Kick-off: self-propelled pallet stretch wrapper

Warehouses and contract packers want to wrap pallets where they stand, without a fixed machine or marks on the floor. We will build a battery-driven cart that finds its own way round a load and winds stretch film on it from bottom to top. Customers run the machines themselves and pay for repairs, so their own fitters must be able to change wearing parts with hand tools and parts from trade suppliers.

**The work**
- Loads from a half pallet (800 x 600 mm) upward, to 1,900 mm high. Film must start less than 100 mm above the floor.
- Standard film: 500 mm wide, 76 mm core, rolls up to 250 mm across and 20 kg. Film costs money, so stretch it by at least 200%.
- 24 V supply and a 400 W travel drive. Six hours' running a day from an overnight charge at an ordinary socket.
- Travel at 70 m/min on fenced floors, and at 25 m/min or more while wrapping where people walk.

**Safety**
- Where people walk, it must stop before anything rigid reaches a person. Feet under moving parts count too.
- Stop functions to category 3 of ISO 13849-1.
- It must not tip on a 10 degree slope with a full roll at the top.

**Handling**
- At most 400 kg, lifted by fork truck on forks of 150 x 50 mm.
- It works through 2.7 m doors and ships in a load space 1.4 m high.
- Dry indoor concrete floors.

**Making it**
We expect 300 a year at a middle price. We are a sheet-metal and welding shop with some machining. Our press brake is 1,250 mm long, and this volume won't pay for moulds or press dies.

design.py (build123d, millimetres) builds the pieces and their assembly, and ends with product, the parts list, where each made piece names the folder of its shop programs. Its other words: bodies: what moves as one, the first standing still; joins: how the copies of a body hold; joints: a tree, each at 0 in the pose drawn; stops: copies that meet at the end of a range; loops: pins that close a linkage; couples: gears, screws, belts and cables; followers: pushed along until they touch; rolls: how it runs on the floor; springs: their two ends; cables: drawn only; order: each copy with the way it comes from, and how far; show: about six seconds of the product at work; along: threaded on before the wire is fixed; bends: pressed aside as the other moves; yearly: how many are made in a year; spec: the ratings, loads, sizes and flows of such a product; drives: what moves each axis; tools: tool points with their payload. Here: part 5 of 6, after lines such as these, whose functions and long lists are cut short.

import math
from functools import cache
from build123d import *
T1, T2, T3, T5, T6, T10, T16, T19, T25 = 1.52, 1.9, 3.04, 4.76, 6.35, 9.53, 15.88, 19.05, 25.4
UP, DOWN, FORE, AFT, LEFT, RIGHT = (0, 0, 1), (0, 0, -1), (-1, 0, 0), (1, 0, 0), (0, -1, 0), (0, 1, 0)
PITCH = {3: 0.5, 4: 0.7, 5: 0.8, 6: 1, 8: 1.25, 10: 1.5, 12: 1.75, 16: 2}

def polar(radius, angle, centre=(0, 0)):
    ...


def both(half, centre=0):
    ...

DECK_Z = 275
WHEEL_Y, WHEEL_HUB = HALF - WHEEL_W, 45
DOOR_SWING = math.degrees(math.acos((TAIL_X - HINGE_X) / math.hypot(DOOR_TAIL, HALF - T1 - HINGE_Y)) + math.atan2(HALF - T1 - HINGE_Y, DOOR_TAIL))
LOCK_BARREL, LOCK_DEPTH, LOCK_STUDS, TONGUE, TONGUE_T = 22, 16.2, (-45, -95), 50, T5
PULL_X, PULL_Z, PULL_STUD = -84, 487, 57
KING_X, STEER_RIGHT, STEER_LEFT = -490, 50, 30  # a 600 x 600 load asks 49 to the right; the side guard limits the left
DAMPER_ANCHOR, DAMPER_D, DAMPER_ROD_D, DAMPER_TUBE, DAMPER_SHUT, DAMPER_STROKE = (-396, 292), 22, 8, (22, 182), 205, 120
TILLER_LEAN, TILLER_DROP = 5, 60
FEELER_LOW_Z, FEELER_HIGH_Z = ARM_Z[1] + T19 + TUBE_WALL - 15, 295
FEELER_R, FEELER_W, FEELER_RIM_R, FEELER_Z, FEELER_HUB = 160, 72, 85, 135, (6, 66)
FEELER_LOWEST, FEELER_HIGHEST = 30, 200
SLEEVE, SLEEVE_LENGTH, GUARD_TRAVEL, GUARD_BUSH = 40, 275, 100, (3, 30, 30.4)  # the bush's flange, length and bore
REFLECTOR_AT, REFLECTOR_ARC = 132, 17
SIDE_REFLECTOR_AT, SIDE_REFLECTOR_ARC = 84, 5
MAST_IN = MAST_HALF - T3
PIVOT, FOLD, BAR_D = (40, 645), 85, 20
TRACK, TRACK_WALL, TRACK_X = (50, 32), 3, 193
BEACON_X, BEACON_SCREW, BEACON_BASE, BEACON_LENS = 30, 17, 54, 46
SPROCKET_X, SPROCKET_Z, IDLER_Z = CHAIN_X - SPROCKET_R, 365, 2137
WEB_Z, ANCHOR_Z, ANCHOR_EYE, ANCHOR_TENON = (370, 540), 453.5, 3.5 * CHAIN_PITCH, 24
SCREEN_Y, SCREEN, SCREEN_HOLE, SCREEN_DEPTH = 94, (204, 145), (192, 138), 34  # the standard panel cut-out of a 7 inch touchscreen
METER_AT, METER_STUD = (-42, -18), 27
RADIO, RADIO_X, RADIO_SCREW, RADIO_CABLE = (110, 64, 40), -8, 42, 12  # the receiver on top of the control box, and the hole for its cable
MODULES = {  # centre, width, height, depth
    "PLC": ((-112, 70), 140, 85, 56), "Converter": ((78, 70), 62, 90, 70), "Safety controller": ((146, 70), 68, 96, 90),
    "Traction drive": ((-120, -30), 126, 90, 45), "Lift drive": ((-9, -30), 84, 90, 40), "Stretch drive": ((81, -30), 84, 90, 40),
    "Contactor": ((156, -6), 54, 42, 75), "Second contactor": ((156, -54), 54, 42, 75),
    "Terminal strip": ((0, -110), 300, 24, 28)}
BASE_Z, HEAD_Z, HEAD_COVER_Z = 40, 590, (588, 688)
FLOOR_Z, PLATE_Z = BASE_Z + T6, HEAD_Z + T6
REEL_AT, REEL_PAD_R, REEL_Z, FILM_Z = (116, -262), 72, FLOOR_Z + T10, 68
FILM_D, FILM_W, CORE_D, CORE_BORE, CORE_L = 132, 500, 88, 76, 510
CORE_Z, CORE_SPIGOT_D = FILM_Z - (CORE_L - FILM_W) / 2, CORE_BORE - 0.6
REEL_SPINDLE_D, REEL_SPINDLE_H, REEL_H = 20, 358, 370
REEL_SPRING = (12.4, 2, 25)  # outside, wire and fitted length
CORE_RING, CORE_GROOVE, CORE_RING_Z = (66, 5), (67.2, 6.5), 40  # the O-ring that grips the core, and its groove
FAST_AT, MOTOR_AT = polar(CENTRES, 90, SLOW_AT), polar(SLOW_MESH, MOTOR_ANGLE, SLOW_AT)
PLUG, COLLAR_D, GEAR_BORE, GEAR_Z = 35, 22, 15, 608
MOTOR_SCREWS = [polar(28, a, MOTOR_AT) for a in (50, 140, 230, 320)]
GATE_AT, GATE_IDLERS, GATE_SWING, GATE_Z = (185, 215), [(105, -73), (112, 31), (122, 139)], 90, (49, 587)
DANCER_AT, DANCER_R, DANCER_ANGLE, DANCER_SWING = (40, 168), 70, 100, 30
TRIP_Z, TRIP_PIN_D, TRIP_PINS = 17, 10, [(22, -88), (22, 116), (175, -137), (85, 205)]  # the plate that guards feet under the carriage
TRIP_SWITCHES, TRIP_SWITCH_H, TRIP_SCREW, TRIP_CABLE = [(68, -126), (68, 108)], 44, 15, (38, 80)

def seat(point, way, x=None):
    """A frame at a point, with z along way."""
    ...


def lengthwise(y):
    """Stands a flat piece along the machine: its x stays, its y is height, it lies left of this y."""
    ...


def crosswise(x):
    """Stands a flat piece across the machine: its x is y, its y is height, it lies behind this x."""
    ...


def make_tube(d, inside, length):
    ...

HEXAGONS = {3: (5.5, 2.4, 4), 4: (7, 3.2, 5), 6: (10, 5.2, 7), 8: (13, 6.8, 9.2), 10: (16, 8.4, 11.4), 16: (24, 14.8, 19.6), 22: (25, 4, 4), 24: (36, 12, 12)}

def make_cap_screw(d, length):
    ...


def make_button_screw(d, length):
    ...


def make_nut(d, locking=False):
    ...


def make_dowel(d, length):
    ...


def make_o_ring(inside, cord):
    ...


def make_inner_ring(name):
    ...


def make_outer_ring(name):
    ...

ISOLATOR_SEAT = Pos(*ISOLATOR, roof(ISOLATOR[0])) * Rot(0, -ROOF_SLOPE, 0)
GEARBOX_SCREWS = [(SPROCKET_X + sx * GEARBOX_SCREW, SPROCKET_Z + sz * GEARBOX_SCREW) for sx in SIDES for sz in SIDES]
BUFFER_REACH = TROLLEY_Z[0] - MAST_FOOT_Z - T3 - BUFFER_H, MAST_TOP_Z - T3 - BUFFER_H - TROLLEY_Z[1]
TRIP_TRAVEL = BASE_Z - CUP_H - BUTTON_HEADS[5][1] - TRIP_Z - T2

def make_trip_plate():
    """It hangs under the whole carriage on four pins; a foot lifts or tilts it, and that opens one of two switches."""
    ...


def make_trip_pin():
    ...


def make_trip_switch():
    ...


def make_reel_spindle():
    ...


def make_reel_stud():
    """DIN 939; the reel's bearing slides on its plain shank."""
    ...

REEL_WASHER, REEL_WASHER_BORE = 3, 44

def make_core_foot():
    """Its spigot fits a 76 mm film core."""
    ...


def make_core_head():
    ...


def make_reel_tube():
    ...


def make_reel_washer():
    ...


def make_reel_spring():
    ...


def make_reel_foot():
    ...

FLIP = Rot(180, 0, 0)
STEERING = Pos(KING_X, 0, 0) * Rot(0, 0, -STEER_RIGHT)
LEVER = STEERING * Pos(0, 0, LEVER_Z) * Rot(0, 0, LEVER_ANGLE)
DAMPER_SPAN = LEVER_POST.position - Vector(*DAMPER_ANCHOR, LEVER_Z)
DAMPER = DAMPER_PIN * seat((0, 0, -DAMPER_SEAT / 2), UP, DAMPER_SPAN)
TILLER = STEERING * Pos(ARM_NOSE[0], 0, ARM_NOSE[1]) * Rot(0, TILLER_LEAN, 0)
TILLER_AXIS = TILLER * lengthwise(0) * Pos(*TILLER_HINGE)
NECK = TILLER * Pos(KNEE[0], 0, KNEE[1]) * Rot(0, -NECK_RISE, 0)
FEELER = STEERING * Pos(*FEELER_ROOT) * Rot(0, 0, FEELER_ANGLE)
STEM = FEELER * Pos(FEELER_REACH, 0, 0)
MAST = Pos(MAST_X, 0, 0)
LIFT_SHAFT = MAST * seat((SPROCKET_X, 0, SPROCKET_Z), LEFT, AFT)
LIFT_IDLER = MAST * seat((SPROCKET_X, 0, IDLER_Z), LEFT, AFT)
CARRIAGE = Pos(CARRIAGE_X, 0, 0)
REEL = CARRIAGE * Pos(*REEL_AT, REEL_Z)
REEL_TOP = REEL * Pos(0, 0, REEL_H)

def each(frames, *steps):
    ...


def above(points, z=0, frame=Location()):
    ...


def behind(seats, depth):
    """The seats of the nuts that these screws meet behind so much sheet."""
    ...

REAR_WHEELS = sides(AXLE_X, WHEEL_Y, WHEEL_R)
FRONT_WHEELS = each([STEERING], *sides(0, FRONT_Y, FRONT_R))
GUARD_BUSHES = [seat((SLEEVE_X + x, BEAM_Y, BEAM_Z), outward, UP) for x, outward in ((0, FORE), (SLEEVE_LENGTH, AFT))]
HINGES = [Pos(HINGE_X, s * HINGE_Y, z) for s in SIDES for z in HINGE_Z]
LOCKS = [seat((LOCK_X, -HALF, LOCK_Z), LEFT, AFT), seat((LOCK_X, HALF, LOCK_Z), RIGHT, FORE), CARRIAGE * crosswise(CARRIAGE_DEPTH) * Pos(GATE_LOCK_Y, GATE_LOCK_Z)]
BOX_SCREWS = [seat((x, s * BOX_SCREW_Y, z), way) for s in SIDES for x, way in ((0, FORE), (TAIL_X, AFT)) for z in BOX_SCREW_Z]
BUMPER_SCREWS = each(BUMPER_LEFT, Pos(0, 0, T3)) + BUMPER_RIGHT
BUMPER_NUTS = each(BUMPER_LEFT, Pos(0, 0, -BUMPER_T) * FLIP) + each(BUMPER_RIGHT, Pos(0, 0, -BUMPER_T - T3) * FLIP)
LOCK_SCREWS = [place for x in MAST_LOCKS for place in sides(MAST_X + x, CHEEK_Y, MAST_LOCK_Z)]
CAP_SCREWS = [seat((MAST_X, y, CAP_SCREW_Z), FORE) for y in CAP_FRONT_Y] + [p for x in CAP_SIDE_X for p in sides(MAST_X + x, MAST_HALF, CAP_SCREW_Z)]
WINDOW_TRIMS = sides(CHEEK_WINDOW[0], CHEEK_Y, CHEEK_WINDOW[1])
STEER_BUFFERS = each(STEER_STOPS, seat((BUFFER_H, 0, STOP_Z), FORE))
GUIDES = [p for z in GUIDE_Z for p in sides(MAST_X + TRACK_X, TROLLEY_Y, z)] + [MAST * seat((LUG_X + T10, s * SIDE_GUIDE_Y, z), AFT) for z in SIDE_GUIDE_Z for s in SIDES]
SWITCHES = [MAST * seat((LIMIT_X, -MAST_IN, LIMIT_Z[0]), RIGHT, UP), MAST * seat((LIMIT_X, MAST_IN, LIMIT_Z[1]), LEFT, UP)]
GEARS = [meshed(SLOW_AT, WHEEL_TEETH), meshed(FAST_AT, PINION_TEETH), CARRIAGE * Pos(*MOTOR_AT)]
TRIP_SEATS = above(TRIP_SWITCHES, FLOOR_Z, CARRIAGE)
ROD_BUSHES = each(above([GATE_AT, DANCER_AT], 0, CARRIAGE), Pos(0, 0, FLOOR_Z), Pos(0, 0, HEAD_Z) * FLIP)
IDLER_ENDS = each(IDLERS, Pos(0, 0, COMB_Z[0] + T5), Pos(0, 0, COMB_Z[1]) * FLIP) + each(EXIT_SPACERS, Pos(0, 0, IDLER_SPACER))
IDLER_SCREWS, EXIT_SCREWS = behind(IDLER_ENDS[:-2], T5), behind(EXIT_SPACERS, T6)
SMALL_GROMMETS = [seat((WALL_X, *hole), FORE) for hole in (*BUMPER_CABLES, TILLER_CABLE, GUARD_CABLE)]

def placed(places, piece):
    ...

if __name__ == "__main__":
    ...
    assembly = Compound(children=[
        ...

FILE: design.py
        CARRIAGE * Pos(0, 0, TRIP_Z) * make_trip_plate(),  # Trip plate-1
        *placed(above(TRIP_PINS, TRIP_Z, CARRIAGE), make_trip_pin()),  # Trip pin
        *placed(above(TRIP_PINS, FLOOR_Z, CARRIAGE), make_tube(20, 5.3, 1.5)),  # Trip pin washer
        *placed(above(TRIP_PINS, FLOOR_Z + 1.5, CARRIAGE), make_button_screw(5, 10)),  # Trip pin screw
        *placed(TRIP_SEATS, make_trip_switch()),  # Trip switch
        *placed(above(TRIP_SWITCHES, TRIP_Z + T2, CARRIAGE), make_dowel(6, 38)),  # Trip switch plunger
        *placed(each(TRIP_SEATS, *[Pos(x, 0, 3) for x in both(TRIP_SCREW)]), make_cap_screw(4, 8)),  # Trip switch screw
        REEL * make_reel_spindle(),  # Reel spindle-1
        REEL * FLIP * make_reel_foot(),  # Reel foot-1
        REEL * Pos(0, 0, BASE_Z - REEL_Z) * FLIP * make_button_screw(10, 35),  # Spindle screw-1
        REEL * make_reel_washer(),  # Reel brake washer-1
        REEL * Pos(0, 0, REEL_WASHER) * make_core_foot(),  # Lower core holder-1
        REEL * Pos(0, 0, REEL_WASHER + 55) * make_reel_tube(),  # Reel tube-1
        REEL * Pos(0, 0, REEL_WASHER + CORE_RING_Z) * make_o_ring(*CORE_RING),  # Core ring-1
        REEL_TOP * make_core_head(),  # Upper core holder-1
        REEL_TOP * FLIP * make_outer_ring("608"),  # Reel bearing outer ring-1
        REEL_TOP * FLIP * make_inner_ring("608"),  # Reel bearing inner ring-1
        REEL * Pos(0, 0, REEL_SPINDLE_H) * make_reel_stud(),  # Reel stud-1
        REEL_TOP * make_reel_spring(),  # Reel spring-1
        REEL_TOP * Pos(0, 0, REEL_SPRING[2]) * make_tube(16, 8.4, 1.6),  # Reel spring washer-1
        REEL_TOP * Pos(0, 0, REEL_SPRING[2] + 1.6) * make_nut(8, True),  # Reel nut-1
        REEL * Pos(0, 0, CORE_Z - REEL_Z) * make_tube(CORE_D, CORE_BORE, CORE_L),  # Film core-1
        REEL * Pos(0, 0, FILM_Z - REEL_Z) * make_tube(FILM_D, CORE_D, FILM_W),  # Film roll-1
    ])


DARK, YELLOW, ZINC = "#3a3b40 paint", "#f9a602 paint", "zinc steel"
S235, S355, DC01, FREE_CUTTING, ACETAL, ALUMINIUM = "mild steel S235", "structural steel S355", "steel DC01", "free-cutting steel 11SMnPb30", "acetal (POM)", "aluminium 6063-T6"


def made(material, finish, names):
    return {name: {"folder": name.lower().replace(" ", "_"), "material": material, "finish": finish} for name in names.split("; ")}


def standard(name, names):
    plated = {"finish": ZINC} if name.startswith("ISO7380") else {}
    return {piece: {"bought": name, **plated} for piece in names.split("; ")}


def unit(name, finish, grams, material="steel", threads=()):
    return {"bought": name, "finish": finish, "material": material, "grams": grams, **({"threads": list(threads)} if threads else {})}


def thread(male, d, start, way, length, pitch=None):
    return {"male": male, "d": d, "pitch": pitch or PITCH[d], "from": list(start), "to": [a + length * b for a, b in zip(start, way)]}


def n(name, *numbers):
    return [f"{name}-{k}" for k in numbers or [1]]


def upto(name, last, first=1):
    return n(name, *range(first, last + 1))


def ones(names):
    return [name if name[-1].isdigit() else f"{name}-1" for name in names.split("; ")]


def at(frame, *point):
    return [round(v, 3) for v in (frame * Pos(*point or (0, 0, 0))).position]


def way(frame, direction=UP):
    return [round(v, 6) for v in (frame * Pos(*direction)).position - frame.position]


def joined(kind, first, others):
    return [[*ones(first), other, kind] for other in (ones(others) if isinstance(others, str) else others)]


def paired(kind, firsts, seconds):
    return [[a, b, kind] for a, b in zip(firsts, seconds, strict=True)]


def hinge(name, on, frame, **more):
    return {"name": name, "type": "hinge", "on": on, "moves": name, "at": at(frame), "axis": way(frame), **more}


def put(names, direction=None, travel=60):
    """One step for each of these copies."""
    return [{"put": [name], **({"from": list(direction), "travel": travel} if direction else {})} for name in (ones(names) if isinstance(names, str) else names)]


def together(names, direction=None, travel=60):
    return [{"put": ones(names) if isinstance(names, str) else names, **({"from": list(direction), "travel": travel} if direction else {})}]


def onto(name, seats, travel=45, first=1):
    """Copies that come in along the z of their seats, those of one direction in one step."""
    steps = {}
    for k, place in enumerate(seats, first):
        steps.setdefault(tuple(way(place)), []).append(f"{name}-{k}")
    return [{"put": names, "from": list(direction), "travel": travel} for direction, names in steps.items()]


def group(name, steps, direction, travel):
    return [{"group": name, "steps": steps}, {"put": ["@" + name], "from": list(direction), "travel": travel}]


def bearing(name, k, direction, travel=40):
    return together([f"{name} bearing outer ring-{k}", f"{name} bearing inner ring-{k}"], direction, travel)


def spare_key(lock):
    return n("Spare key") if lock == 1 else []


def opposite(direction):
    return [-v for v in direction]


def spring(copy, sizes, first, second):
    return {"copy": copy, "from": [first, at(sizes[2])], "to": [second, at(sizes[2], 0, 0, sizes[3])]}


TRANSAXLE = "transaxle 35 N m: gearbox 27:1 with differential, 6204 bearings and lip seals, motor 24 V 400 W, 5 N m spring brake with hand release, safety encoder"
LIFT_UNIT = "self-locking worm gearbox 60:1 with motor 24 V 200 W 1500 rpm, 2 N m spring brake and encoder"
STRETCH_UNIT = "planetary gearbox 20:1 with motor 24 V 300 W 3000 rpm"
REAR_WHEEL, FRONT_WHEEL = "drive wheel 250 x 70, rubber on aluminium, bore 20 with keyway", "wheel 200 x 60, rubber on aluminium"
FEELER_WHEEL, LOCK, BULLET = "pneumatic wheel 320 x 72 on a steel rim", "swing-handle cabinet lock with key", "weld-on bullet hinge 10 x 60"
BEACON_UNIT, SCREEN_UNIT, ISOLATOR_UNIT = "signal tower 24 V 3 W, red, with sounder", "touchscreen 7 inch 24 V 6 W, for the standard cut-out", "rotary isolator switch 63 A, lockable"
POT_UNIT, TAPER_UNIT, FILM = "hollow-shaft potentiometer 5 k, bore 12, with drive pin", "taper roller bearing 30206", "stretch film roll 500 mm on a 76 mm core"
CHAIN_UNIT = "roller chain 08B-1, 287 links, with a connecting link at each end"
CARRIER_UNIT = "energy chain 10 x 18 inside, radius 53, 1050 long, with end brackets"
DAMPER_UNIT = "adjustable hydraulic damper 22 x 120 stroke, set to 3000 N s/m in extension, with two bushed eyes for 12 mm pins"
TRIP_UNIT = "safety limit switch 24 V 3 A, two positive-break contacts, long plunger"
BARREL = [thread(True, 22, (0, 0, 0), DOWN, 15.4, 1)]

PIECES = {
    **made(S235, DARK, "Deck; Nose band; Front fork pocket; Rear fork pocket; Skirt; Front wall; Rear wall; Axle hanger; Steering stop; Spring post; Photocell shelf; "
                       "Left cheek; Right cheek; Mast stop bar; Bay ledge; Deck rib; Battery stop; Hood tab; Steering lever; Arm top; Spring lug; Left arm cheek; Right arm cheek; "
                       "Arm rim; Left arm cover; Right arm cover; Tiller stop; Tiller cheek; Tiller front plate; Tiller bush; Tiller post; Tiller neck; Tiller cap; Tiller grip; Feeler spigot; "
                       "Feeler arm root; Feeler arm riser; Feeler arm tip; Feeler block; Guard wall; Guard top; Guard sleeve; Bumper bracket; Lower mast; "
                       "Upper mast; Mast foot; Pivot pad; Lock pad; Guide track; Mast cap; Mast cover; Access plate; Trolley arm; Trolley web; Roller lug; Battery clamp; "
                       "Rod foot; Cap rib; Gearbox plate; Switch arm; Damper lug; Lever block; Lever post"),
    **made(S235, "blackened steel", "Guard beam; Guard flange"),
    **made(S355, DARK, "Kingpin; Front axle; Chain anchor"),
    **made(DC01, DARK, "Control box; Control box end; Control box top; Control face; Left box; Right box; Door jamb; Left door; Right door; Bay cover"),
    **made(DC01, YELLOW, "Hood skirt; Hood top; Hood gusset; Head cover; Gate panel; Outlet strip; Trip plate"),
    **made(S235, YELLOW, "Carriage base; Carriage spine; Corner block; Carriage lug; Carriage head; Gate rod; Gate comb; Gate post; Gate stop; Dancer rod; Dancer arm; Trip pin"),
    **made(S235, ZINC, "Axle clamp; Tensioner fork; Dancer lever; Roller tube; Foot journal; Drive journal; Reel foot"),
    **made(S355, ZINC, "Lock tongue"),
    **made(FREE_CUTTING, ZINC, "Kingpin housing; Spring bar; Pivot bush; Sprocket spacer; Bearing cup; Idler pin; Reel spindle; Front wheel spacer; Feeler wheel spacer"),
    **made("steel C45", "blackened steel", "Feeler stem; Stretch gear; Stretch pinion; Motor gear"),
    **made("galvanised steel DX51D", ZINC, "Electrical plate; Screen strap"),
    **made("spring steel", DARK, "Bumper hoop"),
    **made("spring steel", "blackened steel", "Steering spring; Tiller spring; Dancer spring; Guard spring; Reel spring"),
    **made(ACETAL, "black plastic", "Guide roller; Rod bush; Idler cap; Lower core holder; Upper core holder"),
    **made(ALUMINIUM, "aluminium", "Idler tube; Reel tube"),
    **made("aluminium 6061-T6", "aluminium", "Kingpin cap"),
    **made("TPU", "black rubber", "Roller sleeve"),
    **made("felt", "grey felt", "Reel brake washer"),
    **made("FR4", "green plastic", "Relay board"),
    **standard("ISO4762 M10x30", "Axle bolt"), **standard("ISO7380 M10x35", "Spindle screw"), **standard("ISO4762 M10x20", "Pivot screw, thread lock"),
    **standard("ISO4762 M10x16", "Mast lock screw; Carriage screw"), **standard("ISO4762 M8x25", "Bumper bolt"),
    **standard("ISO4762 M6x16", "Head screw"), **standard("ISO4762 M5x16", "Stretch motor screw"), **standard("ISO4762 M3x10", "Switch screw"),
    **standard("ISO4762 M4x10", "Angle sensor screw"), **standard("ISO4762 M3x30", "Gate switch screw"), **standard("ISO4762 M3x8", "Terminal screw"),
    **standard("ISO4762 M4x8", "Photocell screw; Module screw; Charger screw; Potentiometer screw; Carrier screw; Trip switch screw"),
    **standard("ISO7380 M8x16", "Housing screw; End screw, thread lock; Feeler arm screw"), **standard("ISO7380 M8x20", "Gearbox screw"),
    **standard("ISO7380 M6x16", "Hoop screw"), **standard("ISO7380 M6x10", "Cap screw; Mast cover screw; Control box screw"), **standard("ISO7380 M6x12", "Track screw"),
    **standard("ISO7380 M5x6", "Earth screw"), **standard("ISO7380 M5x12", "Cup screw; Idler screw"), **standard("ISO7380 M5x25", "Exit idler screw"),
    **standard("ISO7380 M5x10", "Spring bar screw; Tongue screw; Gear screw, thread lock; Trip pin screw"), **standard("ISO7380 M5x8", "Bay cover screw; Hood screw; Box screw; Plate screw"),
    **standard("ISO7380 M4x8", "Beacon screw; Radio screw; Face screw; Screen screw; Head cover screw; Tiller cap screw"),
    **standard("ISO7380 M3x12", "Isolator screw"), **standard("ISO7380 M3x6", "Board screw; Access plate screw; Fuse screw; Plug box screw; Cleat screw"), **standard("ISO4017 M8x30", "Stem clamp screw"),
    **standard("ISO4017 M10x60", "Tension bolt"), **standard("ISO4026 M6x10", "Sprocket set screw"), **standard("ISO4026 M5x6", "Kingpin cap set screw"),
    **standard("ISO7040 M16", "Wheel nut"), **standard("ISO7040 M10", "Sprocket pin nut; Tension collar nut"), **standard("ISO7040 M6", "Hoop nut"),
    **standard("ISO10511 M4", "Lock nut; Pull nut"), **standard("ISO10511 M3", "Meter nut"), **standard("ISO4032 M10", "Tension jam nut"),
    **standard("ISO4035 M24x1.5", "Kingpin nut, thread lock; Kingpin jam nut"), **standard("ISO7089 M24", "Kingpin washer"), **standard("ISO7089 M16", "Wheel washer"),
    **standard("ROD M8x240", "Battery rod"), **standard("ISO7040 M8", "Battery nut; Bumper nut; Reel nut"), **standard("STANDOFF M3x8", "Board standoff"), **standard("ISO2338 5x30", "Stem pin"),
    **standard("ISO2338 5x16", "Head dowel"), **standard("ISO2338 4x28", "Lever pin"), **standard("ISO2338 10x50", "Dancer stop"),
    **standard("CLINCH M6", "Track nut; Mast cap nut; Mast cover nut; Control box nut"), **standard("CLINCH M4", "Face nut; Module nut"), **standard("CLINCH M3", "Isolator nut"),
    **standard("BEARING 6004", "Front bearing outer ring; Front bearing inner ring"), **standard("BEARING 6001", "Sprocket bearing outer ring; Sprocket bearing inner ring"),
    **standard("BEARING 6003", "Feeler bearing outer ring; Feeler bearing inner ring; Roller bearing outer ring; Roller bearing inner ring"),
    **standard("BEARING 608", "Idler bearing outer ring; Idler bearing inner ring; Reel bearing outer ring; Reel bearing inner ring"),
    **standard("ISO7089 M8", "Reel spring washer"), **standard("DIN6799 9", "Damper clip"), **standard("ORING 66x5", "Core ring"),
    "Spring pin": unit("grooved spring anchor pin DIN 1469 8 x 30", "steel", 11),
    "Spring anchor": unit("spring anchor post 12 x 32 with M8 stud and hexagon socket", "blackened steel", 30, threads=[thread(True, 8, (0, 0, 0), DOWN, 12)]),
    "Reel stud": unit("stud DIN 939 M8 x 55", ZINC, 23, threads=[thread(True, 8, (0, 0, 0), DOWN, 10), thread(True, 8, (0, 0, 33), UP, 22)]),
    "Guard bush": unit("telescopic tube bush for 40 x 40 x 2 tube on a 30 mm square bar", "black plastic", 18, ACETAL),
    "Damper tube": unit(DAMPER_UNIT, "black paint", 230),
    "Damper rod": unit(DAMPER_UNIT, "chrome", 100),
    "End washer": unit("washer ISO 7093 M8", ZINC, 6),
    "Tongue washer": unit("washer 5.3 x 20 x 1.5", ZINC, 3),
    "Gear washer": unit("washer 5.3 x 20 x 1.5", ZINC, 3),
    "Trip pin washer": unit("washer 5.3 x 20 x 1.5", ZINC, 3),
    "Wave washer": {**unit("bearing preload wave washer 30 x 34.5 x 0.5, 3 high", "blackened steel", 1, "spring steel"), "flexible": True},
    "Wheel key": unit("parallel key DIN 6885 A 6 x 6 x 32", "steel", 9),
    "Sprocket key": unit("parallel key DIN 6885 A 6 x 6 x 28", "steel", 8),
    "Gear key": unit("parallel key DIN 6885 A 5 x 5 x 12", "steel", 2),
    "Tiller pin": unit("shoulder screw ISO 7379 12 x 80", "blackened steel", 95, threads=[thread(True, 10, (0, 0, 0), DOWN, 16)]),
    "Sprocket pin": unit("shoulder screw ISO 7379 12 x 35", "blackened steel", 55, threads=[thread(True, 10, (0, 0, 0), DOWN, 16)]),
    **{name: unit("shoulder screw 12 x 16, thread M10 x 10", "blackened steel", 35, threads=[thread(True, 10, (0, 0, 0), DOWN, 10)]) for name in ("Roller stud", "Damper pin")},
    "Fork nut": unit("hexagon weld nut M10", ZINC, 10, threads=[thread(False, 10, (0, 0, 0), UP, HEXAGONS[10][1])]),
    "Button nut": unit("ring nut M22 x 1", ZINC, 5, threads=[thread(False, 22, (0, 0, 0), UP, 4, 1)]),
    "Kingpin bearing cup": unit(TAPER_UNIT, "steel", 80),
    "Kingpin bearing cone": unit(TAPER_UNIT, "steel", 150),
    "Small grommet": unit("cable grommet for a 12 mm hole", "black rubber", 1, "rubber"),
    "Head grommet": unit("cable grommet for a 17 mm hole", "black rubber", 2, "rubber"),
    "Spine grommet": unit("cable grommet for a 12 mm hole, 3 mm wall", "black rubber", 1, "rubber"),
    "Control box grommet": unit("cable grommet for a 22 mm hole", "black rubber", 2, "rubber"),
    "Deck grommet": unit("cable grommet for a 56 mm hole, 5 mm wall", "black rubber", 8, "rubber"),
    "Mast grommet": unit("cable grommet for a 56 mm hole, 3 mm wall", "black rubber", 7, "rubber"),
    "Window trim": unit("edge protector for 5 mm sheet, 350 long", "black rubber", 12, "rubber"),
    "Cable cleat": unit("cable cleat for two 7 mm cables", "black plastic", 3, "PA6"),

    "Cable carrier": unit(CARRIER_UNIT, "black plastic", 190, "PA6-GF30"),
    "Cable carrier end": unit(CARRIER_UNIT, "black plastic", 12, "PA6-GF30"),
    "Brush strip": {**unit("self-adhesive brush strip, 25 mm nylon bristles in a PVC back, 1950 long", "black plastic", 110, "PVC"), "flexible": True},
    "Cable clip": unit("self-adhesive cable clip 28 x 28", "black plastic", 4, "PA6"),
    "Mast shim": unit("shim washer 10.5 x 24 x 0.5", "steel", 1),
    "Carriage shim": unit("shim washer 10.5 x 24 x 0.5", "steel", 1),
    "Track shim": unit("shim washer 6.4 x 20 x 1", "steel", 2),
    "Gate switch spacer": unit("spacer 3.2 x 6 x 18", "aluminium", 1, "aluminium"),
    "Exit idler spacer": unit("spacer 5.3 x 12 x 10", ZINC, 7),
    "Earth lug": unit("ring terminal M5 with a serrated washer", ZINC, 0.6),
    "Kingpin seal": unit("radial lip seal DIN 3760 40 x 62 x 7", "black rubber", 20, "rubber NBR"),
    "Steering magnet": unit("position magnet 20 x 6, magnetised across", "steel", 14),
    "Steering angle sensor": unit("touchless Hall angle sensor 24 V, two channels of 0 to 10 V", "black plastic", 50, "PBT-GF30"),
    "Transaxle case": unit(TRANSAXLE, "aluminium", 6500, "aluminium"),
    "Traction motor": unit(TRANSAXLE, "black paint", 5200),
    "Traction brake": unit(TRANSAXLE, ZINC, 1100),
    "Traction encoder": unit(TRANSAXLE, "black plastic", 80, "PA6"),
    "Brake release lever": unit(TRANSAXLE, "#c81e28 paint", 110),
    "Half shaft": unit(TRANSAXLE, "steel", 380, threads=[thread(True, 16, (0, 0, WHEEL_HUB - 1), UP, 25)]),
    "Rear wheel": unit(REAR_WHEEL, "aluminium", 1700, "aluminium"),
    "Rear tyre": unit(REAR_WHEEL, "black rubber", 1600, "rubber"),
    "Front wheel": unit(FRONT_WHEEL, "aluminium", 900, "aluminium"),
    "Front tyre": unit(FRONT_WHEEL, "black rubber", 900, "rubber"),
    "Feeler rim": unit(FEELER_WHEEL, "#1478d2 paint", 750),
    "Feeler tyre": unit(FEELER_WHEEL, "black rubber", 1200, "rubber"),
    "Feeler knob": unit("star knob 44 with M10 stud", "black plastic", 45, "PA6", [thread(True, 10, (0, 0, 0), DOWN, 16)]),
    "Travel button": unit("push button 16 mm 24 V 2 A", "#8c1f24 plastic", 14, "PA6", [thread(True, 16, (0, 0, 0), DOWN, 11.2, 1)]),
    "Bumper reflector": unit("self-adhesive reflector tape 100 x 70", "white plastic", 5, "PVC"),
    "Side reflector": unit("self-adhesive wide-angle prismatic reflector tape 30 x 70", "white plastic", 2, "PVC"),
    "Buffer": unit("rubber buffer 25 x 20 with M6 stud", "black rubber", 18, "rubber", [thread(True, 6, (0, 0, 0), DOWN, 6)]),
    "Beacon base": unit(BEACON_UNIT, "black plastic", 70, "ABS", [thread(False, 4, (0, y, 0), UP, 6) for y in both(BEACON_SCREW)]),
    "Beacon lens": unit(BEACON_UNIT, "#e01428 plastic", 45, "PC"),
    "Beacon sounder": unit(BEACON_UNIT, "black plastic", 45, "ABS"),
    "Radio receiver": unit("safe radio receiver 24 V 2 W, category 3, two safety outputs that drop out within 0.5 s, with transmitter, gate switch and button for the fence", "black plastic", 250, "ABS",
                           [thread(False, 4, (x, 0, 0), UP, 8) for x in both(RADIO_SCREW)]),
    "Lift gearbox": unit(LIFT_UNIT, "aluminium", 2000, "aluminium", [thread(False, 8, (x - SPROCKET_X, MAST_IN, z - SPROCKET_Z), LEFT, 15) for x, z in GEARBOX_SCREWS]),
    "Lift motor": unit(LIFT_UNIT, "black paint", 2700),
    "Lift brake": unit(LIFT_UNIT, ZINC, 600),
    "Lift encoder": unit(LIFT_UNIT, "black plastic", 60, "PA6"),
    "Lift shaft": unit(LIFT_UNIT, "steel", 300),
    "Drive sprocket": unit("chain sprocket 08B-1, 17 teeth, bore 18", "blackened steel", 450, threads=[thread(False, 6, (11.8, 0, 17), AFT, 10)]),
    "Idler sprocket": unit("idler sprocket 08B-1, 17 teeth, bore 28", "blackened steel", 280),
    "Lift chain": unit(CHAIN_UNIT, "blackened steel", 2550),
    "Connecting link": unit(CHAIN_UNIT, "blackened steel", 9),
    "Touchscreen": unit(SCREEN_UNIT, "#e4e4e6 plastic", 520, "ABS", [thread(False, 4, (0, y, -SCREEN_DEPTH), UP, 8) for y in both(45)]),
    "Screen glass": unit(SCREEN_UNIT, "#b4bec6 plastic", 60, "glass"),
    "Battery meter": unit("battery meter 24 V", "#9fb2bd plastic", 35, "ABS", [thread(True, 3, (x, 0, 0), DOWN, 8) for x in both(METER_STUD)]),
    "Key switch": unit("key switch 22 mm 24 V 3 A, off, on and a spring-return position with two contacts", "black plastic", 60, "PA6", BARREL),
    "Start button": unit("push button 22 mm 24 V 3 A, green", "#12a064 plastic", 40, "PA6", BARREL),
    "Pause button": unit("push button 22 mm 24 V 3 A, red", "#e03030 plastic", 40, "PA6", BARREL),
    "Emergency stop button": unit("emergency stop button 22 mm 24 V 3 A, two break contacts", "#e02424 plastic", 60, "PA6", BARREL),
    "Proximity switch": unit("inductive proximity switch 24 V, 8 mm range", "#e08a1e plastic", 40, "PBT-GF30"),
    **{f"{name} safety switch": unit("RFID-coded safety switch 24 V, two safety outputs", "black plastic", 40, "PBT-GF30") for name in ("Gate", "Guard")},
    **{f"{name} tag": unit("coded RFID tag 12 x 4.5", "black plastic", 1, "PBT-GF30") for name in ("Gate", "Guard")},
    "Trip switch": unit(TRIP_UNIT, "#c81e28 plastic", 35, "PA6"),
    "Trip switch plunger": unit(TRIP_UNIT, "steel", 8),
    "Bumper photocell": unit("retro-reflective safety photocell 24 V", "black plastic", 45, "ABS"),
    "Load photocell": unit("diffuse photocell 24 V, 1 m range", "black plastic", 45, "ABS"),
    "PLC": unit("PLC 24 V 8 W, 14 inputs, 10 outputs, 2 analogue in, 3 analogue out", "#50545a plastic", 420, "ABS"),
    "Converter": unit("DC converter 18 to 36 V in, 24 V 4 A out", "aluminium", 350, "aluminium"),
    "Traction drive": unit("DC motor drive 24 V 70 A with inrush limiter", "aluminium", 650, "aluminium"),
    "Lift drive": unit("DC motor drive 24 V 30 A with inrush limiter", "aluminium", 300, "aluminium"),
    "Stretch drive": unit("DC motor drive 24 V 30 A with inrush limiter", "aluminium", 300, "aluminium"),
    **{name: unit("DC contactor 100 A, coil 24 V 8 W with fast suppressor, mirror contact", "black plastic", 300, "PA6") for name in ("Contactor", "Second contactor")},
    "Safety controller": unit("safety controller 24 V 4 W, category 3, with speed monitor for one encoder, 20 inputs, 2 analogue in, 4 test outputs, 4 safety outputs of 2 A", "#f5d414 plastic", 280, "ABS"),
    "Terminal strip": unit("terminal strip, 60 ways, with fuse terminals", "#9a9a94 plastic", 350, "PA6"),
    "Control box terminals": unit("terminal strip, 16 ways", "#9a9a94 plastic", 70, "PA6"),
    "Carriage plug box": unit("junction box with keyed 4-pin 25 A and 12-pin sockets", "#9a9a94 plastic", 110, "ABS"),
    "Charger": unit("battery charger 100 to 240 V, 24 V 15 A, with IEC inlet and travel inhibit", "aluminium", 2400, "aluminium"),
    "Battery": unit("gel battery 12 V 100 Ah", "#46629c plastic", 31000, "ABS"),
    "Main fuse": unit("fuse holder with 50 A strip fuse", "black plastic", 60, "PA6"),
    "Hinge pin": unit(BULLET, DARK, 20),
    "Hinge socket": unit(BULLET, DARK, 13),
    "Lock case": unit(LOCK, "#26272a plastic", 120, "zinc", [thread(True, 4, (0, y, 0), DOWN, 9) for y in LOCK_STUDS]),
    "Lock handle": unit(LOCK, "#26272a plastic", 80, "zinc", [thread(False, 5, (0, 0, 0.2 - LOCK_DEPTH - TONGUE_T), UP, 9)]),
    "Lock cylinder": unit(LOCK, "chrome", 35, "zinc"),
    "Spare key": unit(LOCK, "chrome", 10, "brass"),
    "Isolator": unit(ISOLATOR_UNIT, "#f5d414 plastic", 220, "PA6"),
    "Isolator knob": unit(ISOLATOR_UNIT, "#c81e28 plastic", 25, "PA6"),
    "Hood pull": unit("recessed pull 134 x 42", "chrome", 130, "zinc", [thread(True, 4, (x, 0, 0), DOWN, 9) for x in both(PULL_STUD)]),
    "Stretch motor": unit(STRETCH_UNIT, "black paint", 4300, threads=[thread(False, 5, (x - MOTOR_AT[0], y - MOTOR_AT[1], 0), DOWN, 10) for x, y in MOTOR_SCREWS]),
    "Stretch motor shaft": unit(STRETCH_UNIT, "steel", 120, threads=[thread(False, 5, (0, 0, GEAR_Z - HEAD_Z + T16 - 0.5), DOWN, 10)]),
    "Potentiometer": unit(POT_UNIT, "black plastic", 20, "PA6"),
    "Potentiometer rotor": unit(POT_UNIT, "white plastic", 4, ACETAL),
    "Film core": {**unit(FILM, "#9b6b4a paint", 550, "card"), "prop": True},
    "Film roll": {**unit(FILM, "#e8eaec plastic", 3500, "LDPE"), "prop": True},
}
PIECES["Rod foot"]["threads"] = [thread(False, 8, (0, 0, 0), UP, T10)]

LOCK_BODIES = ("left lock", "right lock", "gate lock")
BODIES = {
    "chassis": [],
    **{f"{side} wheel": [f"{name}-{k}" for name in ("Half shaft", "Wheel key", "Rear wheel", "Rear tyre", "Wheel washer", "Wheel nut")] for k, side in ((1, "left"), (2, "right"))},
    "steering": ones("Kingpin; Kingpin washer; Kingpin nut, thread lock; Kingpin jam nut; Steering lever; Arm top; Spring lug; Left arm cheek; Right arm cheek; Left arm cover; Right arm cover; Tiller stop; "
                     "Front axle; Tiller pin; Tiller spring; Feeler spigot; Feeler arm root; Feeler arm riser; Feeler arm tip; Feeler block; Stem clamp screw; Steering magnet; "
                     "Lever block; Lever post; Damper clip; Spring post-3")
    + upto("Kingpin bearing cone", 2) + upto("Arm rim", 2) + upto("Front bearing inner ring", 4) + upto("End washer", 2)
    + upto("End screw, thread lock", 2) + upto("Feeler arm screw", 3) + upto("Front wheel spacer", 2),
    **{f"{side} front wheel": [f"Front wheel-{k}", f"Front tyre-{k}", *n("Front bearing outer ring", 2 * k - 1, 2 * k)] for k, side in ((1, "left"), (2, "right"))},
    "tiller": ones("Tiller cheek-1; Tiller cheek-2; Tiller front plate; Tiller bush; Tiller post; Tiller neck; Tiller cap; Tiller cap screw; Spring bar") + upto("Tiller grip", 2) + upto("Travel button", 2) + upto("Spring bar screw", 2),
    "damper": ["Damper tube-1"],
    "damper rod": ["Damper rod-1"],
    "guard": ones("Guard wall; Guard top; Guard sleeve; Guard tag; Spring post-2") + upto("Guard bush", 2) + upto("Hoop screw", 4) + upto("Hoop nut", 4),
    "feeler height": ones("Feeler stem; Stem pin; Feeler knob; Feeler wheel spacer; End washer-3; End screw, thread lock-3") + upto("Feeler bearing inner ring", 2),
    "feeler wheel": ones("Feeler rim; Feeler tyre") + upto("Feeler bearing outer ring", 2),
    "mast": ones("Lower mast; Upper mast; Mast foot; Mast cap; Mast cover; Mast grommet; Control box grommet; Access plate; Beacon base; Beacon lens; Beacon sounder; Lift gearbox; Lift motor; Lift chain; "
                 "Tensioner fork; Sprocket pin; Sprocket pin nut; Tension bolt; Tension collar nut; Tension jam nut; Fork nut; Control box; Control box terminals; Control face; Touchscreen; Screen glass; Screen strap; Battery meter; Key switch; "
                 "Start button; Pause button; Emergency stop button; Gearbox plate; Cable carrier; Lift brake; Lift encoder; Control box end; Control box top; Radio receiver")
    + [copy for name in ("Pivot pad", "Lock pad", "Pivot bush", "Pivot screw, thread lock", "Guide track", "Access plate screw", "Beacon screw", "Sprocket bearing inner ring",
                         "Sprocket spacer", "Cap rib", "Carrier screw", "Brush strip", "Radio screw", "Terminal screw", "Screen screw", "Meter nut") for copy in upto(name, 2)]
    + [copy for name in ("Mast cover screw", "Buffer", "Gearbox screw", "Control box screw", "Button nut", "Mast shim", "Mast cover nut", "Control box nut") for copy in upto(name, 4)]
    + [copy for name in ("Track screw", "Track shim", "Track nut", "Cap screw", "Mast cap nut") for copy in upto(name, 8)]
    + upto("Face screw", 6) + upto("Face nut", 6) + upto("Cable clip", 3) + upto("Proximity switch", 2) + upto("Switch screw", 4),
    **{f"mast lock {k}": n("Mast lock screw", k) for k in range(1, 5)},
    "lift sprocket": ones("Lift shaft; Sprocket key; Drive sprocket; Sprocket set screw"),
    "top sprocket": ["Idler sprocket-1", *upto("Sprocket bearing outer ring", 2)],
    "lift": ones("Trolley web; Chain anchor; Cable carrier end; Carriage base; Carriage spine; Carriage head; Head cover; Head grommet; Spine grommet; Carriage plug box; Stretch motor; Dancer spring; "
                 "Potentiometer; Reel spindle; Spindle screw; Reel brake washer; Load photocell; Spring pin-1; Gate safety switch; Reel foot; Cable cleat; Cleat screw; "
                 "Reel stud; Reel bearing inner ring; Reel spring; Reel spring washer; Reel nut")
    + [copy for name in ("Trolley arm", "Connecting link", "Gate switch spacer", "Gate switch screw", "Head dowel", "Exit idler spacer", "Exit idler screw", "Trip switch", "Wave washer",
                         "Corner block", "Carriage lug", "Plug box screw", "Gate stop", "Dancer stop", "Potentiometer screw") for copy in upto(name, 2)]
    + [copy for name in ("Roller lug", "Carriage screw", "Carriage shim", "Head screw", "Head cover screw", "Bearing cup", "Roller bearing outer ring", "Stretch motor screw", "Rod bush") for copy in upto(name, 4)]
    + upto("Roller stud", 8) + upto("Cup screw", 12) + n("Photocell screw", 5, 6) + n("Carrier screw", 3, 4) + upto("Trip switch screw", 4)
    + [copy for name in ("Idler pin", "Idler bearing inner ring") for copy in n(name, 9, 10)],
    "trip plate": ["Trip plate-1"] + [copy for name in ("Trip pin", "Trip pin washer", "Trip pin screw") for copy in upto(name, 4)],
    **{f"trip switch {k}": n("Trip switch plunger", k) for k in (1, 2)},
    **{f"guide roller {k}": n("Guide roller", k) for k in range(1, 9)},
    "slow roller": ones("Roller tube; Roller sleeve; Foot journal; Drive journal; Gear key; Stretch gear; Gear washer; Gear screw, thread lock") + n("Roller bearing inner ring", 1, 2),
    "fast roller": [f"{name}-2" for name in ("Roller tube", "Roller sleeve", "Foot journal", "Drive journal", "Gear key", "Gear washer", "Gear screw, thread lock")]
    + ["Stretch pinion-1"] + n("Roller bearing inner ring", 3, 4),
    "pre-stretch": ones("Stretch motor shaft; Gear key-3; Motor gear; Gear washer-3; Gear screw, thread lock-3"),
    "gate": ones("Gate rod; Gate post; Outlet strip; Gate panel; Gate tag; Lock case-3; Lock cylinder-3") + upto("Gate comb", 2) + n("Lock nut", 5, 6)
    + [copy for name in ("Idler pin", "Idler screw", "Idler bearing inner ring") for copy in upto(name, 6)],
    "dancer": ones("Dancer rod; Dancer lever; Lever pin; Spring pin-2; Potentiometer rotor") + upto("Dancer arm", 2)
    + [copy for name in ("Idler pin", "Idler screw", "Idler bearing inner ring") for copy in n(name, 7, 8)],
    **{f"idler {k}": [f"Idler tube-{k}", *n("Idler cap", 2 * k - 1, 2 * k), *n("Idler bearing outer ring", 2 * k - 1, 2 * k)] for k in range(1, 6)},
    "reel": ones("Lower core holder; Core ring; Reel tube; Upper core holder; Reel bearing outer ring; Film core; Film roll"),
    **{f"{side} door": [f"{side.capitalize()} door-1", f"Lock case-{k}", f"Lock cylinder-{k}", *n("Hinge socket", 2 * k - 1, 2 * k), *n("Lock nut", 2 * k - 1, 2 * k), *spare_key(k)]
       for k, side in ((1, "left"), (2, "right"))},
    **{body: [f"{name}-{k}" for name in ("Lock handle", "Lock tongue", "Tongue washer", "Tongue screw")] for k, body in enumerate(LOCK_BODIES, 1)},
}

# Welds are MIG, or TIG where the sheet is thin. They are fillets, but for the mast's butt joint and the tubes' mitres; that joint and the hood's seams are ground flush.
# The lever's post is plug welded from below, which leaves the damper's seat clean.
# The mast's shims are bonded to its pads, so that they stay there when it is folded.
# Every screw without a locking nut goes in with medium thread lock, except the earth screw, the feeler's clamp screw and the tension bolt.
JOINS = [
    *joined("weld", "Deck", "Nose band; Front fork pocket; Rear fork pocket; Skirt-1; Skirt-2; Front wall; Rear wall; Axle hanger-1; Axle hanger-2; Steering stop-1; Steering stop-2; "
                            "Spring post-1; Left cheek; Right cheek; Deck rib-1; Deck rib-2; Battery stop-1; Battery stop-2; Hood tab-1; Hood tab-2; Hood tab-3; Rod foot-1; Rod foot-2"),
    *joined("weld", "Front fork pocket", "Nose band; Skirt-1; Skirt-2; Damper lug"), *joined("weld", "Rear fork pocket", "Skirt-1; Skirt-2"),
    *joined("weld", "Front wall", "Skirt-1; Skirt-2; Photocell shelf; Switch arm"),
    *joined("weld", "Left cheek", "Mast stop bar-1; Mast stop bar-2; Bay ledge-1"), *joined("weld", "Right cheek", "Mast stop bar-1; Mast stop bar-2; Bay ledge-2"),
    *joined("weld", "Arm top", "Left arm cheek; Right arm cheek; Kingpin; Spring lug; Feeler spigot"), *joined("weld", "Spring lug", "Spring post-3"),
    *joined("weld", "Steering lever", "Kingpin; Lever block; Lever post"),
    *joined("weld", "Left arm cheek", "Tiller stop; Front axle; Arm rim-1"), *joined("weld", "Right arm cheek", "Tiller stop; Front axle; Arm rim-2; Feeler spigot"),
    *paired("weld", upto("Arm rim", 2), ones("Left arm cover; Right arm cover")),
    *[join for cheek in upto("Tiller cheek", 2) for join in joined("weld", cheek, "Tiller front plate; Tiller bush; Tiller post")],
    *joined("weld", "Tiller neck", "Tiller post; Tiller grip-1; Tiller grip-2"),
    *joined("weld", "Feeler arm riser", "Feeler arm root; Feeler arm tip"), *joined("weld", "Feeler arm tip", "Feeler block"),
    *joined("weld", "Guard sleeve", "Guard top; Spring post-2"), *joined("press", "Guard sleeve", upto("Guard bush", 2)), *joined("glue", "Guard sleeve", "Guard tag"),
    *joined("weld", "Guard top", "Guard wall"), *joined("weld", "Guard beam", "Guard flange"), *joined("glue", "Bumper hoop", "Bumper reflector; Side reflector"),
    *joined("weld", "Lower mast", "Upper mast; Mast foot; Pivot pad-1; Pivot pad-2; Lock pad-1; Lock pad-2; Gearbox plate"), *joined("weld", "Mast cap", upto("Cap rib", 2)),
    *paired("glue", n("Lock pad", 1, 2, 1, 2), upto("Mast shim", 4)), *paired("glue", ones("Lower mast; Upper mast; Upper mast"), upto("Cable clip", 3)),
    *paired("press", n("Guide track", 1, 1, 1, 1, 2, 2, 2, 2), upto("Track nut", 8)), *joined("press", "Mast cap", upto("Mast cap nut", 8)),
    *paired("press", ones("Mast foot; Mast cap") * 2, upto("Mast cover nut", 4)), *paired("press", ones("Lower mast; Upper mast") * 2, upto("Control box nut", 4)),
    *joined("press", "Control box", upto("Face nut", 6)), *joined("press", "Electrical plate", upto("Module nut", 2 * len(MODULES))), *joined("press", "Left box", upto("Isolator nut", 4)),
    *joined("weld", "Tensioner fork", "Fork nut"), *joined("weld", "Carriage base", upto("Gate stop", 2)), *joined("weld", "Gate post", "Gate comb-1; Gate comb-2; Outlet strip"),
    *joined("weld", "Trolley arm-1", "Trolley web; Roller lug-1; Roller lug-3"), *joined("weld", "Trolley arm-2", "Trolley web; Roller lug-2; Roller lug-4"),
    *joined("weld", "Trolley web", "Chain anchor"), *joined("linked", "Chain anchor", upto("Connecting link", 2)), *joined("weld", "Trip plate", upto("Trip pin", 4)),
    *paired("glue", n("Guide track", 1, 1, 1, 1, 2, 2, 2, 2), upto("Track shim", 8)), *joined("glue", "Kingpin", "Steering magnet"), *joined("glue", "Gate comb-2", "Gate tag"),
    *joined("glue", "Mast cover", upto("Brush strip", 2)),
    *joined("weld", "Control box", "Control box end; Control box top"),
    *joined("weld", "Left box", "Door jamb-1; Hinge pin-1; Hinge pin-2"), *joined("weld", "Right box", "Door jamb-2; Hinge pin-3; Hinge pin-4"),
    *joined("weld", "Left door", n("Hinge socket", 1, 2)), *joined("weld", "Right door", n("Hinge socket", 3, 4)),
    *joined("weld", "Hood top", "Hood skirt; Hood gusset-1; Hood gusset-2"),
    *joined("weld", "Carriage spine", "Carriage base; Corner block-1; Corner block-2; Carriage lug-1; Carriage lug-2"),
    *paired("weld", upto("Roller tube", 2) * 2, upto("Foot journal", 2) + upto("Drive journal", 2)), *paired("glue", upto("Roller tube", 2), upto("Roller sleeve", 2)),
    *joined("weld", "Gate rod", upto("Gate comb", 2)), *joined("weld", "Gate panel", upto("Gate comb", 2)), *joined("weld", "Dancer rod", upto("Dancer arm", 2)),
    *joined("press", "Kingpin housing", "Kingpin bearing cup-1; Kingpin bearing cup-2; Kingpin seal"),
    *paired("press", n("Front wheel", 1, 1, 2, 2), upto("Front bearing outer ring", 4)),
    *joined("press", "Feeler rim", upto("Feeler bearing outer ring", 2)), *joined("press", "Feeler stem", "Stem pin"),
    *joined("press", "Idler sprocket", upto("Sprocket bearing outer ring", 2)), *joined("press", "Electrical plate", upto("Board standoff", 4)),
    *paired("press", upto("Corner block", 2), upto("Head dowel", 2)),
    *paired("press", ones("Foot journal-1; Drive journal-1; Foot journal-2; Drive journal-2"), upto("Roller bearing inner ring", 4)),
    *joined("press", "Carriage base", "Rod bush-1; Rod bush-3"),
    *joined("press", "Carriage head", "Rod bush-2; Rod bush-4; Dancer stop-1; Dancer stop-2; Spring pin-1"),
    *joined("press", "Dancer lever", "Spring pin-2"), *joined("press", "Dancer rod", "Lever pin"),
    *paired("press", n("Idler tube", 1, 1, 2, 2, 3, 3, 4, 4, 5, 5), upto("Idler cap", 10)), *paired("press", upto("Idler cap", 10), upto("Idler bearing outer ring", 10)),
    *paired("press", upto("Idler pin", 10), upto("Idler bearing inner ring", 10)),
    *joined("press", "Reel tube", "Lower core holder; Upper core holder"), *joined("rests", "Film core", "Lower core holder"), *joined("glue", "Reel foot", "Reel brake washer"),
    *joined("press", "Upper core holder", "Reel bearing outer ring"), *joined("press", "Lower core holder", "Core ring"),
]

UNSCREWED = 17 / PITCH[10] * 360
JOINTS = [
    *[hinge(f"{side} wheel", "chassis", seat(wheel.position, LEFT)) for side, wheel in zip(("left", "right"), REAR_WHEELS)],
    hinge("steering", "chassis", STEERING * Pos(0, 0, DECK_Z), range=[0, STEER_RIGHT + STEER_LEFT]),
    *[hinge(f"{side} front wheel", "steering", seat(wheel.position, way(STEERING, LEFT))) for side, wheel in zip(("left", "right"), FRONT_WHEELS)],
    hinge("damper", "chassis", DAMPER),
    {**hinge("damper rod", "damper", DAMPER * crosswise(DAMPER_TUBE[1])), "type": "slide", "range": [DAMPER_SHUT + out - DAMPER_SPAN.length for out in (0, DAMPER_STROKE)]},
    hinge("tiller", "steering", TILLER_AXIS, range=[0, TILLER_DROP]),
    {**hinge("guard", "chassis", GUARD_BUSHES[1]), "type": "slide", "range": [0, GUARD_TRAVEL]},
    {**hinge("feeler height", "steering", STEM * Pos(0, 0, FEELER_HIGH_Z)), "type": "slide", "range": [FEELER_LOWEST - FEELER_Z, FEELER_HIGHEST - FEELER_Z],
     "holds_by": ["Stem clamp screw-1", "Feeler stem-1"]},
    hinge("feeler wheel", "feeler height", STEM * Pos(0, 0, FEELER_Z)),
    # Four lock screws hold the mast upright. It is folded only for shipping, carriage down, by two people or a hoist: its top then weighs up to 170 N
    hinge("mast", "chassis", MAST * lengthwise(0) * Pos(*PIVOT), range=[0, FOLD], holds_by=["Mast lock screw-1", "Left cheek-1"],
          after={**{f"mast lock {k}": UNSCREWED for k in range(1, 5)}, "tiller": TILLER_DROP}),
    *[{**hinge(f"mast lock {k}", "mast", place), "type": "screw", "pitch": PITCH[10], "range": [0, UNSCREWED], "comes_out": True} for k, place in enumerate(LOCK_SCREWS, 1)],
    {**hinge("lift", "mast", MAST * Pos(TRACK_X, 0, ANCHOR_Z)), "type": "slide", "range": [-BUFFER_REACH[0], BUFFER_REACH[1]]},
    hinge("lift sprocket", "mast", LIFT_SHAFT),
    hinge("top sprocket", "mast", LIFT_IDLER),
    *[hinge(f"guide roller {k}", "lift", place) for k, place in enumerate(GUIDES, 1)],
    *[hinge(name, "lift", frame * Pos(0, 0, HEAD_Z)) for name, frame in zip(("slow roller", "fast roller", "pre-stretch"), GEARS)],
    hinge("gate", "lift", ROD_BUSHES[0], range=[0, GATE_SWING], after={"gate lock": 90}, holds_by=["Lock tongue-3", "Carriage head-1"]),
    hinge("dancer", "lift", ROD_BUSHES[2], range=[-DANCER_SWING, 0]),
    *[hinge(f"idler {k}", on, end) for k, (on, end) in enumerate(zip(("gate", "gate", "gate", "dancer", "lift"), IDLER_ENDS[::2]), 1)],
    {**hinge("trip plate", "lift", CARRIAGE * Pos(*TRIP_PINS[0], BASE_Z)), "type": "slide", "range": [0, TRIP_TRAVEL], "holds_by": "load"},  # what it meets lifts it, and it drops back
    *[{**hinge(f"trip switch {k}", "lift", place), "type": "slide", "range": [0, TRIP_TRAVEL]} for k, place in enumerate(TRIP_SEATS, 1)],
    hinge("reel", "lift", REEL, holds_by=["Reel brake washer-1", "Lower core holder-1"]),
    hinge("left door", "chassis", HINGES[0], range=[0, DOOR_SWING], after={"left lock": 90}, lifts_off=True, holds_by=["Lock tongue-1", "Door jamb-1"]),
    hinge("right door", "chassis", HINGES[2] * FLIP, range=[0, DOOR_SWING], after={"right lock": 90}, lifts_off=True, holds_by=["Lock tongue-2", "Door jamb-2"]),
    *[hinge(body, on, lock, range=[0, 90], holds_by=[f"Lock handle-{k}", f"Lock case-{k}"])
      for k, (body, on, lock) in enumerate(zip(LOCK_BODIES, ("left door", "right door", "gate"), LOCKS), 1)],
]

ARM_LEFT, ARM_RIGHT, ARM_FRONT = way(STEERING, LEFT), way(STEERING, RIGHT), way(STEERING, FORE)


def lock_steps(k, in_comb=False):
    """The gate's tongue stands in its slot in the comb before the lock's spindle enters it."""
    outward = way(LOCKS[k - 1])
    lock = [*together([f"Lock {part}-{k}" for part in ("case", "handle", "cylinder")] + spare_key(k), outward, 40), *together(n("Lock nut", 2 * k - 1, 2 * k), opposite(outward), 15)]
    steps = put(n("Lock tongue", k), UP, 70) + lock if in_comb else [*lock, {"put": n("Lock tongue", k), "path": [[-(TONGUE_T + 0.5) * v for v in outward], [0, 0, -70]]}]
    return steps + put([f"Tongue washer-{k}", f"Tongue screw-{k}"], opposite(outward), 14)


def switch_steps(k, screws):
    return [*put(n("Proximity switch", k), way(SWITCHES[k - 1]), 25), *together(screws, way(SWITCHES[k - 1]), 45)]


def idler_steps(k, direction):
    steps = put(n("Idler tube", k))
    for end, outward in ((2 * k - 1, DOWN), (2 * k, UP)):
        steps += [*put(n("Idler cap", end), outward, 25), *bearing("Idler", end, outward, 20), *put(n("Idler pin", end), outward, 20)]
    return [*group(f"idler {k}", steps, direction, 80), *onto("Idler screw", IDLER_SCREWS[2 * k - 2:2 * k], 20, 2 * k - 1)]


def box_steps(k, side, outward):
    steps = [*put(f"{side} box"), *put(n("Door jamb", k), AFT, 20)]
    for h in (2 * k - 1, 2 * k):
        steps += together([f"Hinge pin-{h}", f"Hinge socket-{h}"], AFT, 30)
    steps += [*put(f"{side} door", outward), *lock_steps(k)]
    if k == 1:
        steps += together(upto("Isolator nut", 4), way(ISOLATOR_SEAT, DOWN), 15)
        steps += [*together("Isolator; Isolator knob", way(ISOLATOR_SEAT), 70), *together(upto("Isolator screw", 4), way(ISOLATOR_SEAT), 20)]
    return [*group(f"{side.lower()} box", steps, UP, 450), *onto("Box screw", BOX_SCREWS[4 * k - 4:4 * k], 15, 4 * k - 3)]


CHASSIS_STEPS = [
    *put("Deck"), *put("Front fork pocket; Rear fork pocket; Nose band; Front wall; Rear wall; Axle hanger-1; Axle hanger-2; Steering stop-1; Steering stop-2; Spring post-1", DOWN, 100),
    *put("Skirt-1", LEFT), *put("Skirt-2", RIGHT), *put("Photocell shelf; Switch arm", FORE), *put("Damper lug", DOWN), *put("Left cheek; Right cheek", UP), *put(upto("Mast stop bar", 2), RIGHT, 290),
    *put(upto("Bay ledge", 2) + upto("Deck rib", 2) + upto("Battery stop", 2) + upto("Hood tab", 3) + upto("Rod foot", 2), UP, 100),
    *onto("Small grommet", SMALL_GROMMETS, 20), *put("Deck grommet", UP), *onto("Window trim", WINDOW_TRIMS, 20), *onto("Buffer", STEER_BUFFERS, 15, 5),
]
AXLE_STEPS = [
    *together("Transaxle case; Traction motor; Traction brake; Traction encoder; Brake release lever; Half shaft-1; Half shaft-2", DOWN, 320), *together(upto("Axle clamp", 2), DOWN, 100), *together(upto("Axle bolt", 4), DOWN),
    *together(upto("Wheel key", 2), AFT, 15),
    *[step for k, outward in ((1, LEFT), (2, RIGHT)) for step in (*together([f"Rear wheel-{k}", f"Rear tyre-{k}"], outward, 100), *put([f"Wheel washer-{k}", f"Wheel nut-{k}"], outward))],
]
TILLER_STEPS = [
    *put("Tiller front plate"), *put("Tiller cheek-1", ARM_LEFT), *put("Tiller cheek-2", ARM_RIGHT), *put("Tiller bush", ARM_LEFT, 80), *put("Tiller post", way(TILLER), 150), *put("Tiller neck", way(NECK, AFT)),
    *put("Tiller grip-1", ARM_LEFT), *put("Tiller grip-2", ARM_RIGHT),
    *group("tiller cap", [*put("Tiller cap"), *together(upto("Travel button", 2), way(NECK, AFT))], way(NECK, AFT), 60), *put("Tiller cap screw", way(NECK, DOWN), 15),
    *put("Spring bar", way(TILLER, AFT)), *put("Spring bar screw-1", ARM_LEFT, 20), *put("Spring bar screw-2", ARM_RIGHT, 20),
]
FEELER_STEPS = [
    *put("Feeler arm root"), *put("Feeler arm riser; Feeler arm tip; Feeler block", way(FEELER, AFT), 80),
    *group("feeler stem", [*put("Feeler stem"), *put("Stem pin", way(STEM, LEFT), 40),
                           *group("feeler wheel", [*together("Feeler rim; Feeler tyre"), *bearing("Feeler", 1, DOWN), *put("Feeler wheel spacer", UP), *bearing("Feeler", 2, UP)], DOWN, 90),
                           *put("End washer-3; End screw, thread lock-3", DOWN, 25)], DOWN, 180),
    *put("Feeler knob", UP, 25), *put("Stem clamp screw", way(STEM, AFT), 40),
]
STEERING_STEPS = [
    *put("Arm top"), *put("Left arm cheek", ARM_LEFT), *put("Right arm cheek", ARM_RIGHT), *put("Kingpin; Spring lug; Feeler spigot", UP), *put("Spring post-3", ARM_RIGHT, 80),
    *put("Steering lever; Lever block; Lever post", UP, 170),
    *put("Tiller stop", ARM_LEFT, 110), *put("Front axle", ARM_LEFT, 200), *put("Arm rim-1; Left arm cover", ARM_LEFT, 110), *put("Arm rim-2; Right arm cover", ARM_RIGHT, 110),
    *[step for k, outward in ((1, ARM_LEFT), (2, ARM_RIGHT)) for step in (
        *group(f"front wheel {k}", [*together([f"Front wheel-{k}", f"Front tyre-{k}"]), *bearing("Front", 2 * k - 1, opposite(outward)),
                                    *put(n("Front wheel spacer", k), outward), *bearing("Front", 2 * k, outward)], outward, 80),
        *put([f"End washer-{k}", f"End screw, thread lock-{k}"], outward, 25))],
    *group("feeler", FEELER_STEPS, way(FEELER, AFT), 160), *together(upto("Feeler arm screw", 3), UP, 25),
    *together("Damper tube; Damper rod", UP, 40), *put("Damper clip", way(LEVER, FORE), 20),
]
KINGPIN_STEPS = [
    *group("kingpin housing", [*put("Kingpin housing"), *put("Kingpin bearing cup-1; Kingpin bearing cone-1; Kingpin seal", DOWN, 40), *put("Kingpin bearing cup-2", UP, 30)], UP, 40), *together(upto("Housing screw", 4), DOWN, 25),
    *group("steering", STEERING_STEPS, DOWN, 200), *put("Kingpin bearing cone-2; Kingpin washer; Kingpin nut, thread lock; Kingpin jam nut; Steering magnet; Kingpin cap; Steering angle sensor", UP),
    *put("Kingpin cap set screw", LEFT, 15), *together(upto("Angle sensor screw", 2), UP, 20), *put("Damper pin", DOWN, 30), *put("Steering spring", DOWN, 15),
]
GUARD_STEPS = [
    *put("Guard top"), *put("Guard sleeve; Guard wall; Spring post-2", DOWN), *onto("Guard bush", GUARD_BUSHES, 40), *put("Guard tag", RIGHT, 15),
    *group("guard beam", [*put("Guard beam"), *put("Guard flange", AFT)], AFT, 330), *put("Spring anchor; Guard spring", DOWN),
]
BUMPER_STEPS = [
    *[{"put": [eye], "path": [[0, 0, 10], [-70, 0, 0], [0, 0, -110]]} for eye in upto("Bumper photocell", 2)],
    {"put": upto("Photocell screw", 4), "path": [[0, 0, 40], [-90, 0, 0]]}, *put("Bumper bracket", FORE, 20), *together(n("Bumper bolt", 3, 4), FORE, 30),
    *put("Guard safety switch", LEFT), *together(n("Switch screw", 5, 6), LEFT, 45),
    {"group": "side guard", "steps": GUARD_STEPS}, *[{"put": copies, "path": [[-62, 0, 0], [0, -250, 0]]} for copies in (["@side guard"], n("Bumper bolt", 1, 2))],
    *together(upto("Bumper nut", 4), AFT, 20),
    *group("hoop", [*put("Bumper hoop"), *put("Bumper reflector", (*polar(-1, REFLECTOR_AT), 0), 30), *put("Side reflector", (*polar(-1, SIDE_REFLECTOR_AT), 0), 30)], DOWN, 110),
    *onto("Hoop screw", BUMPER_SCREWS, 25), *onto("Hoop nut", BUMPER_NUTS, 15),
]
TROLLEY_STEPS = [
    *put("Trolley web"), *put("Chain anchor", FORE), *put("Trolley arm-1; Roller lug-1; Roller lug-3", LEFT), *put("Trolley arm-2; Roller lug-2; Roller lug-4", RIGHT),
    *onto("Guide roller", GUIDES[:4], 20), *[step for k in range(5, 9) for step in put(n("Guide roller", k), way(GUIDES[k - 5]), 50)], *onto("Roller stud", GUIDES, 30),
    *put("Cable cleat; Cleat screw", RIGHT, 20), *put("Cable carrier end", FORE), *together(n("Carrier screw", 3, 4), FORE, 15),
]
CAP_STEPS = [
    *put("Mast cap"), *onto("Mast cap nut", behind(CAP_SCREWS, 0), 5), *together(n("Mast cover nut", 2, 4), FORE, 15), *put(upto("Cap rib", 2), DOWN),
    *together(n("Buffer", 3, 4), DOWN, 30), *put("Tension bolt", UP), *put("Tension collar nut; Tension jam nut", DOWN, 100),
    *group("tensioner fork", [*put("Tensioner fork"), *put("Fork nut", DOWN, 100)], DOWN, 100),
    *group("top sprocket", [*put("Idler sprocket"), *bearing("Sprocket", 1, RIGHT), *bearing("Sprocket", 2, LEFT)], DOWN, 80),
    *together(upto("Sprocket spacer", 2), DOWN), *put("Sprocket pin", LEFT), *put("Sprocket pin nut", RIGHT, 25),
    *together("Beacon base; Beacon lens; Beacon sounder", UP), *together(upto("Beacon screw", 2), DOWN, 150),
]
FACE_STEPS = [
    *put("Control face"), *together("Touchscreen; Screen glass", LEFT), *put("Screen strap", RIGHT), *together(upto("Screen screw", 2), RIGHT, 15),
    *put("Battery meter; Key switch; Start button; Pause button; Emergency stop button", LEFT), *together(upto("Meter nut", 2) + upto("Button nut", 4), RIGHT),
]
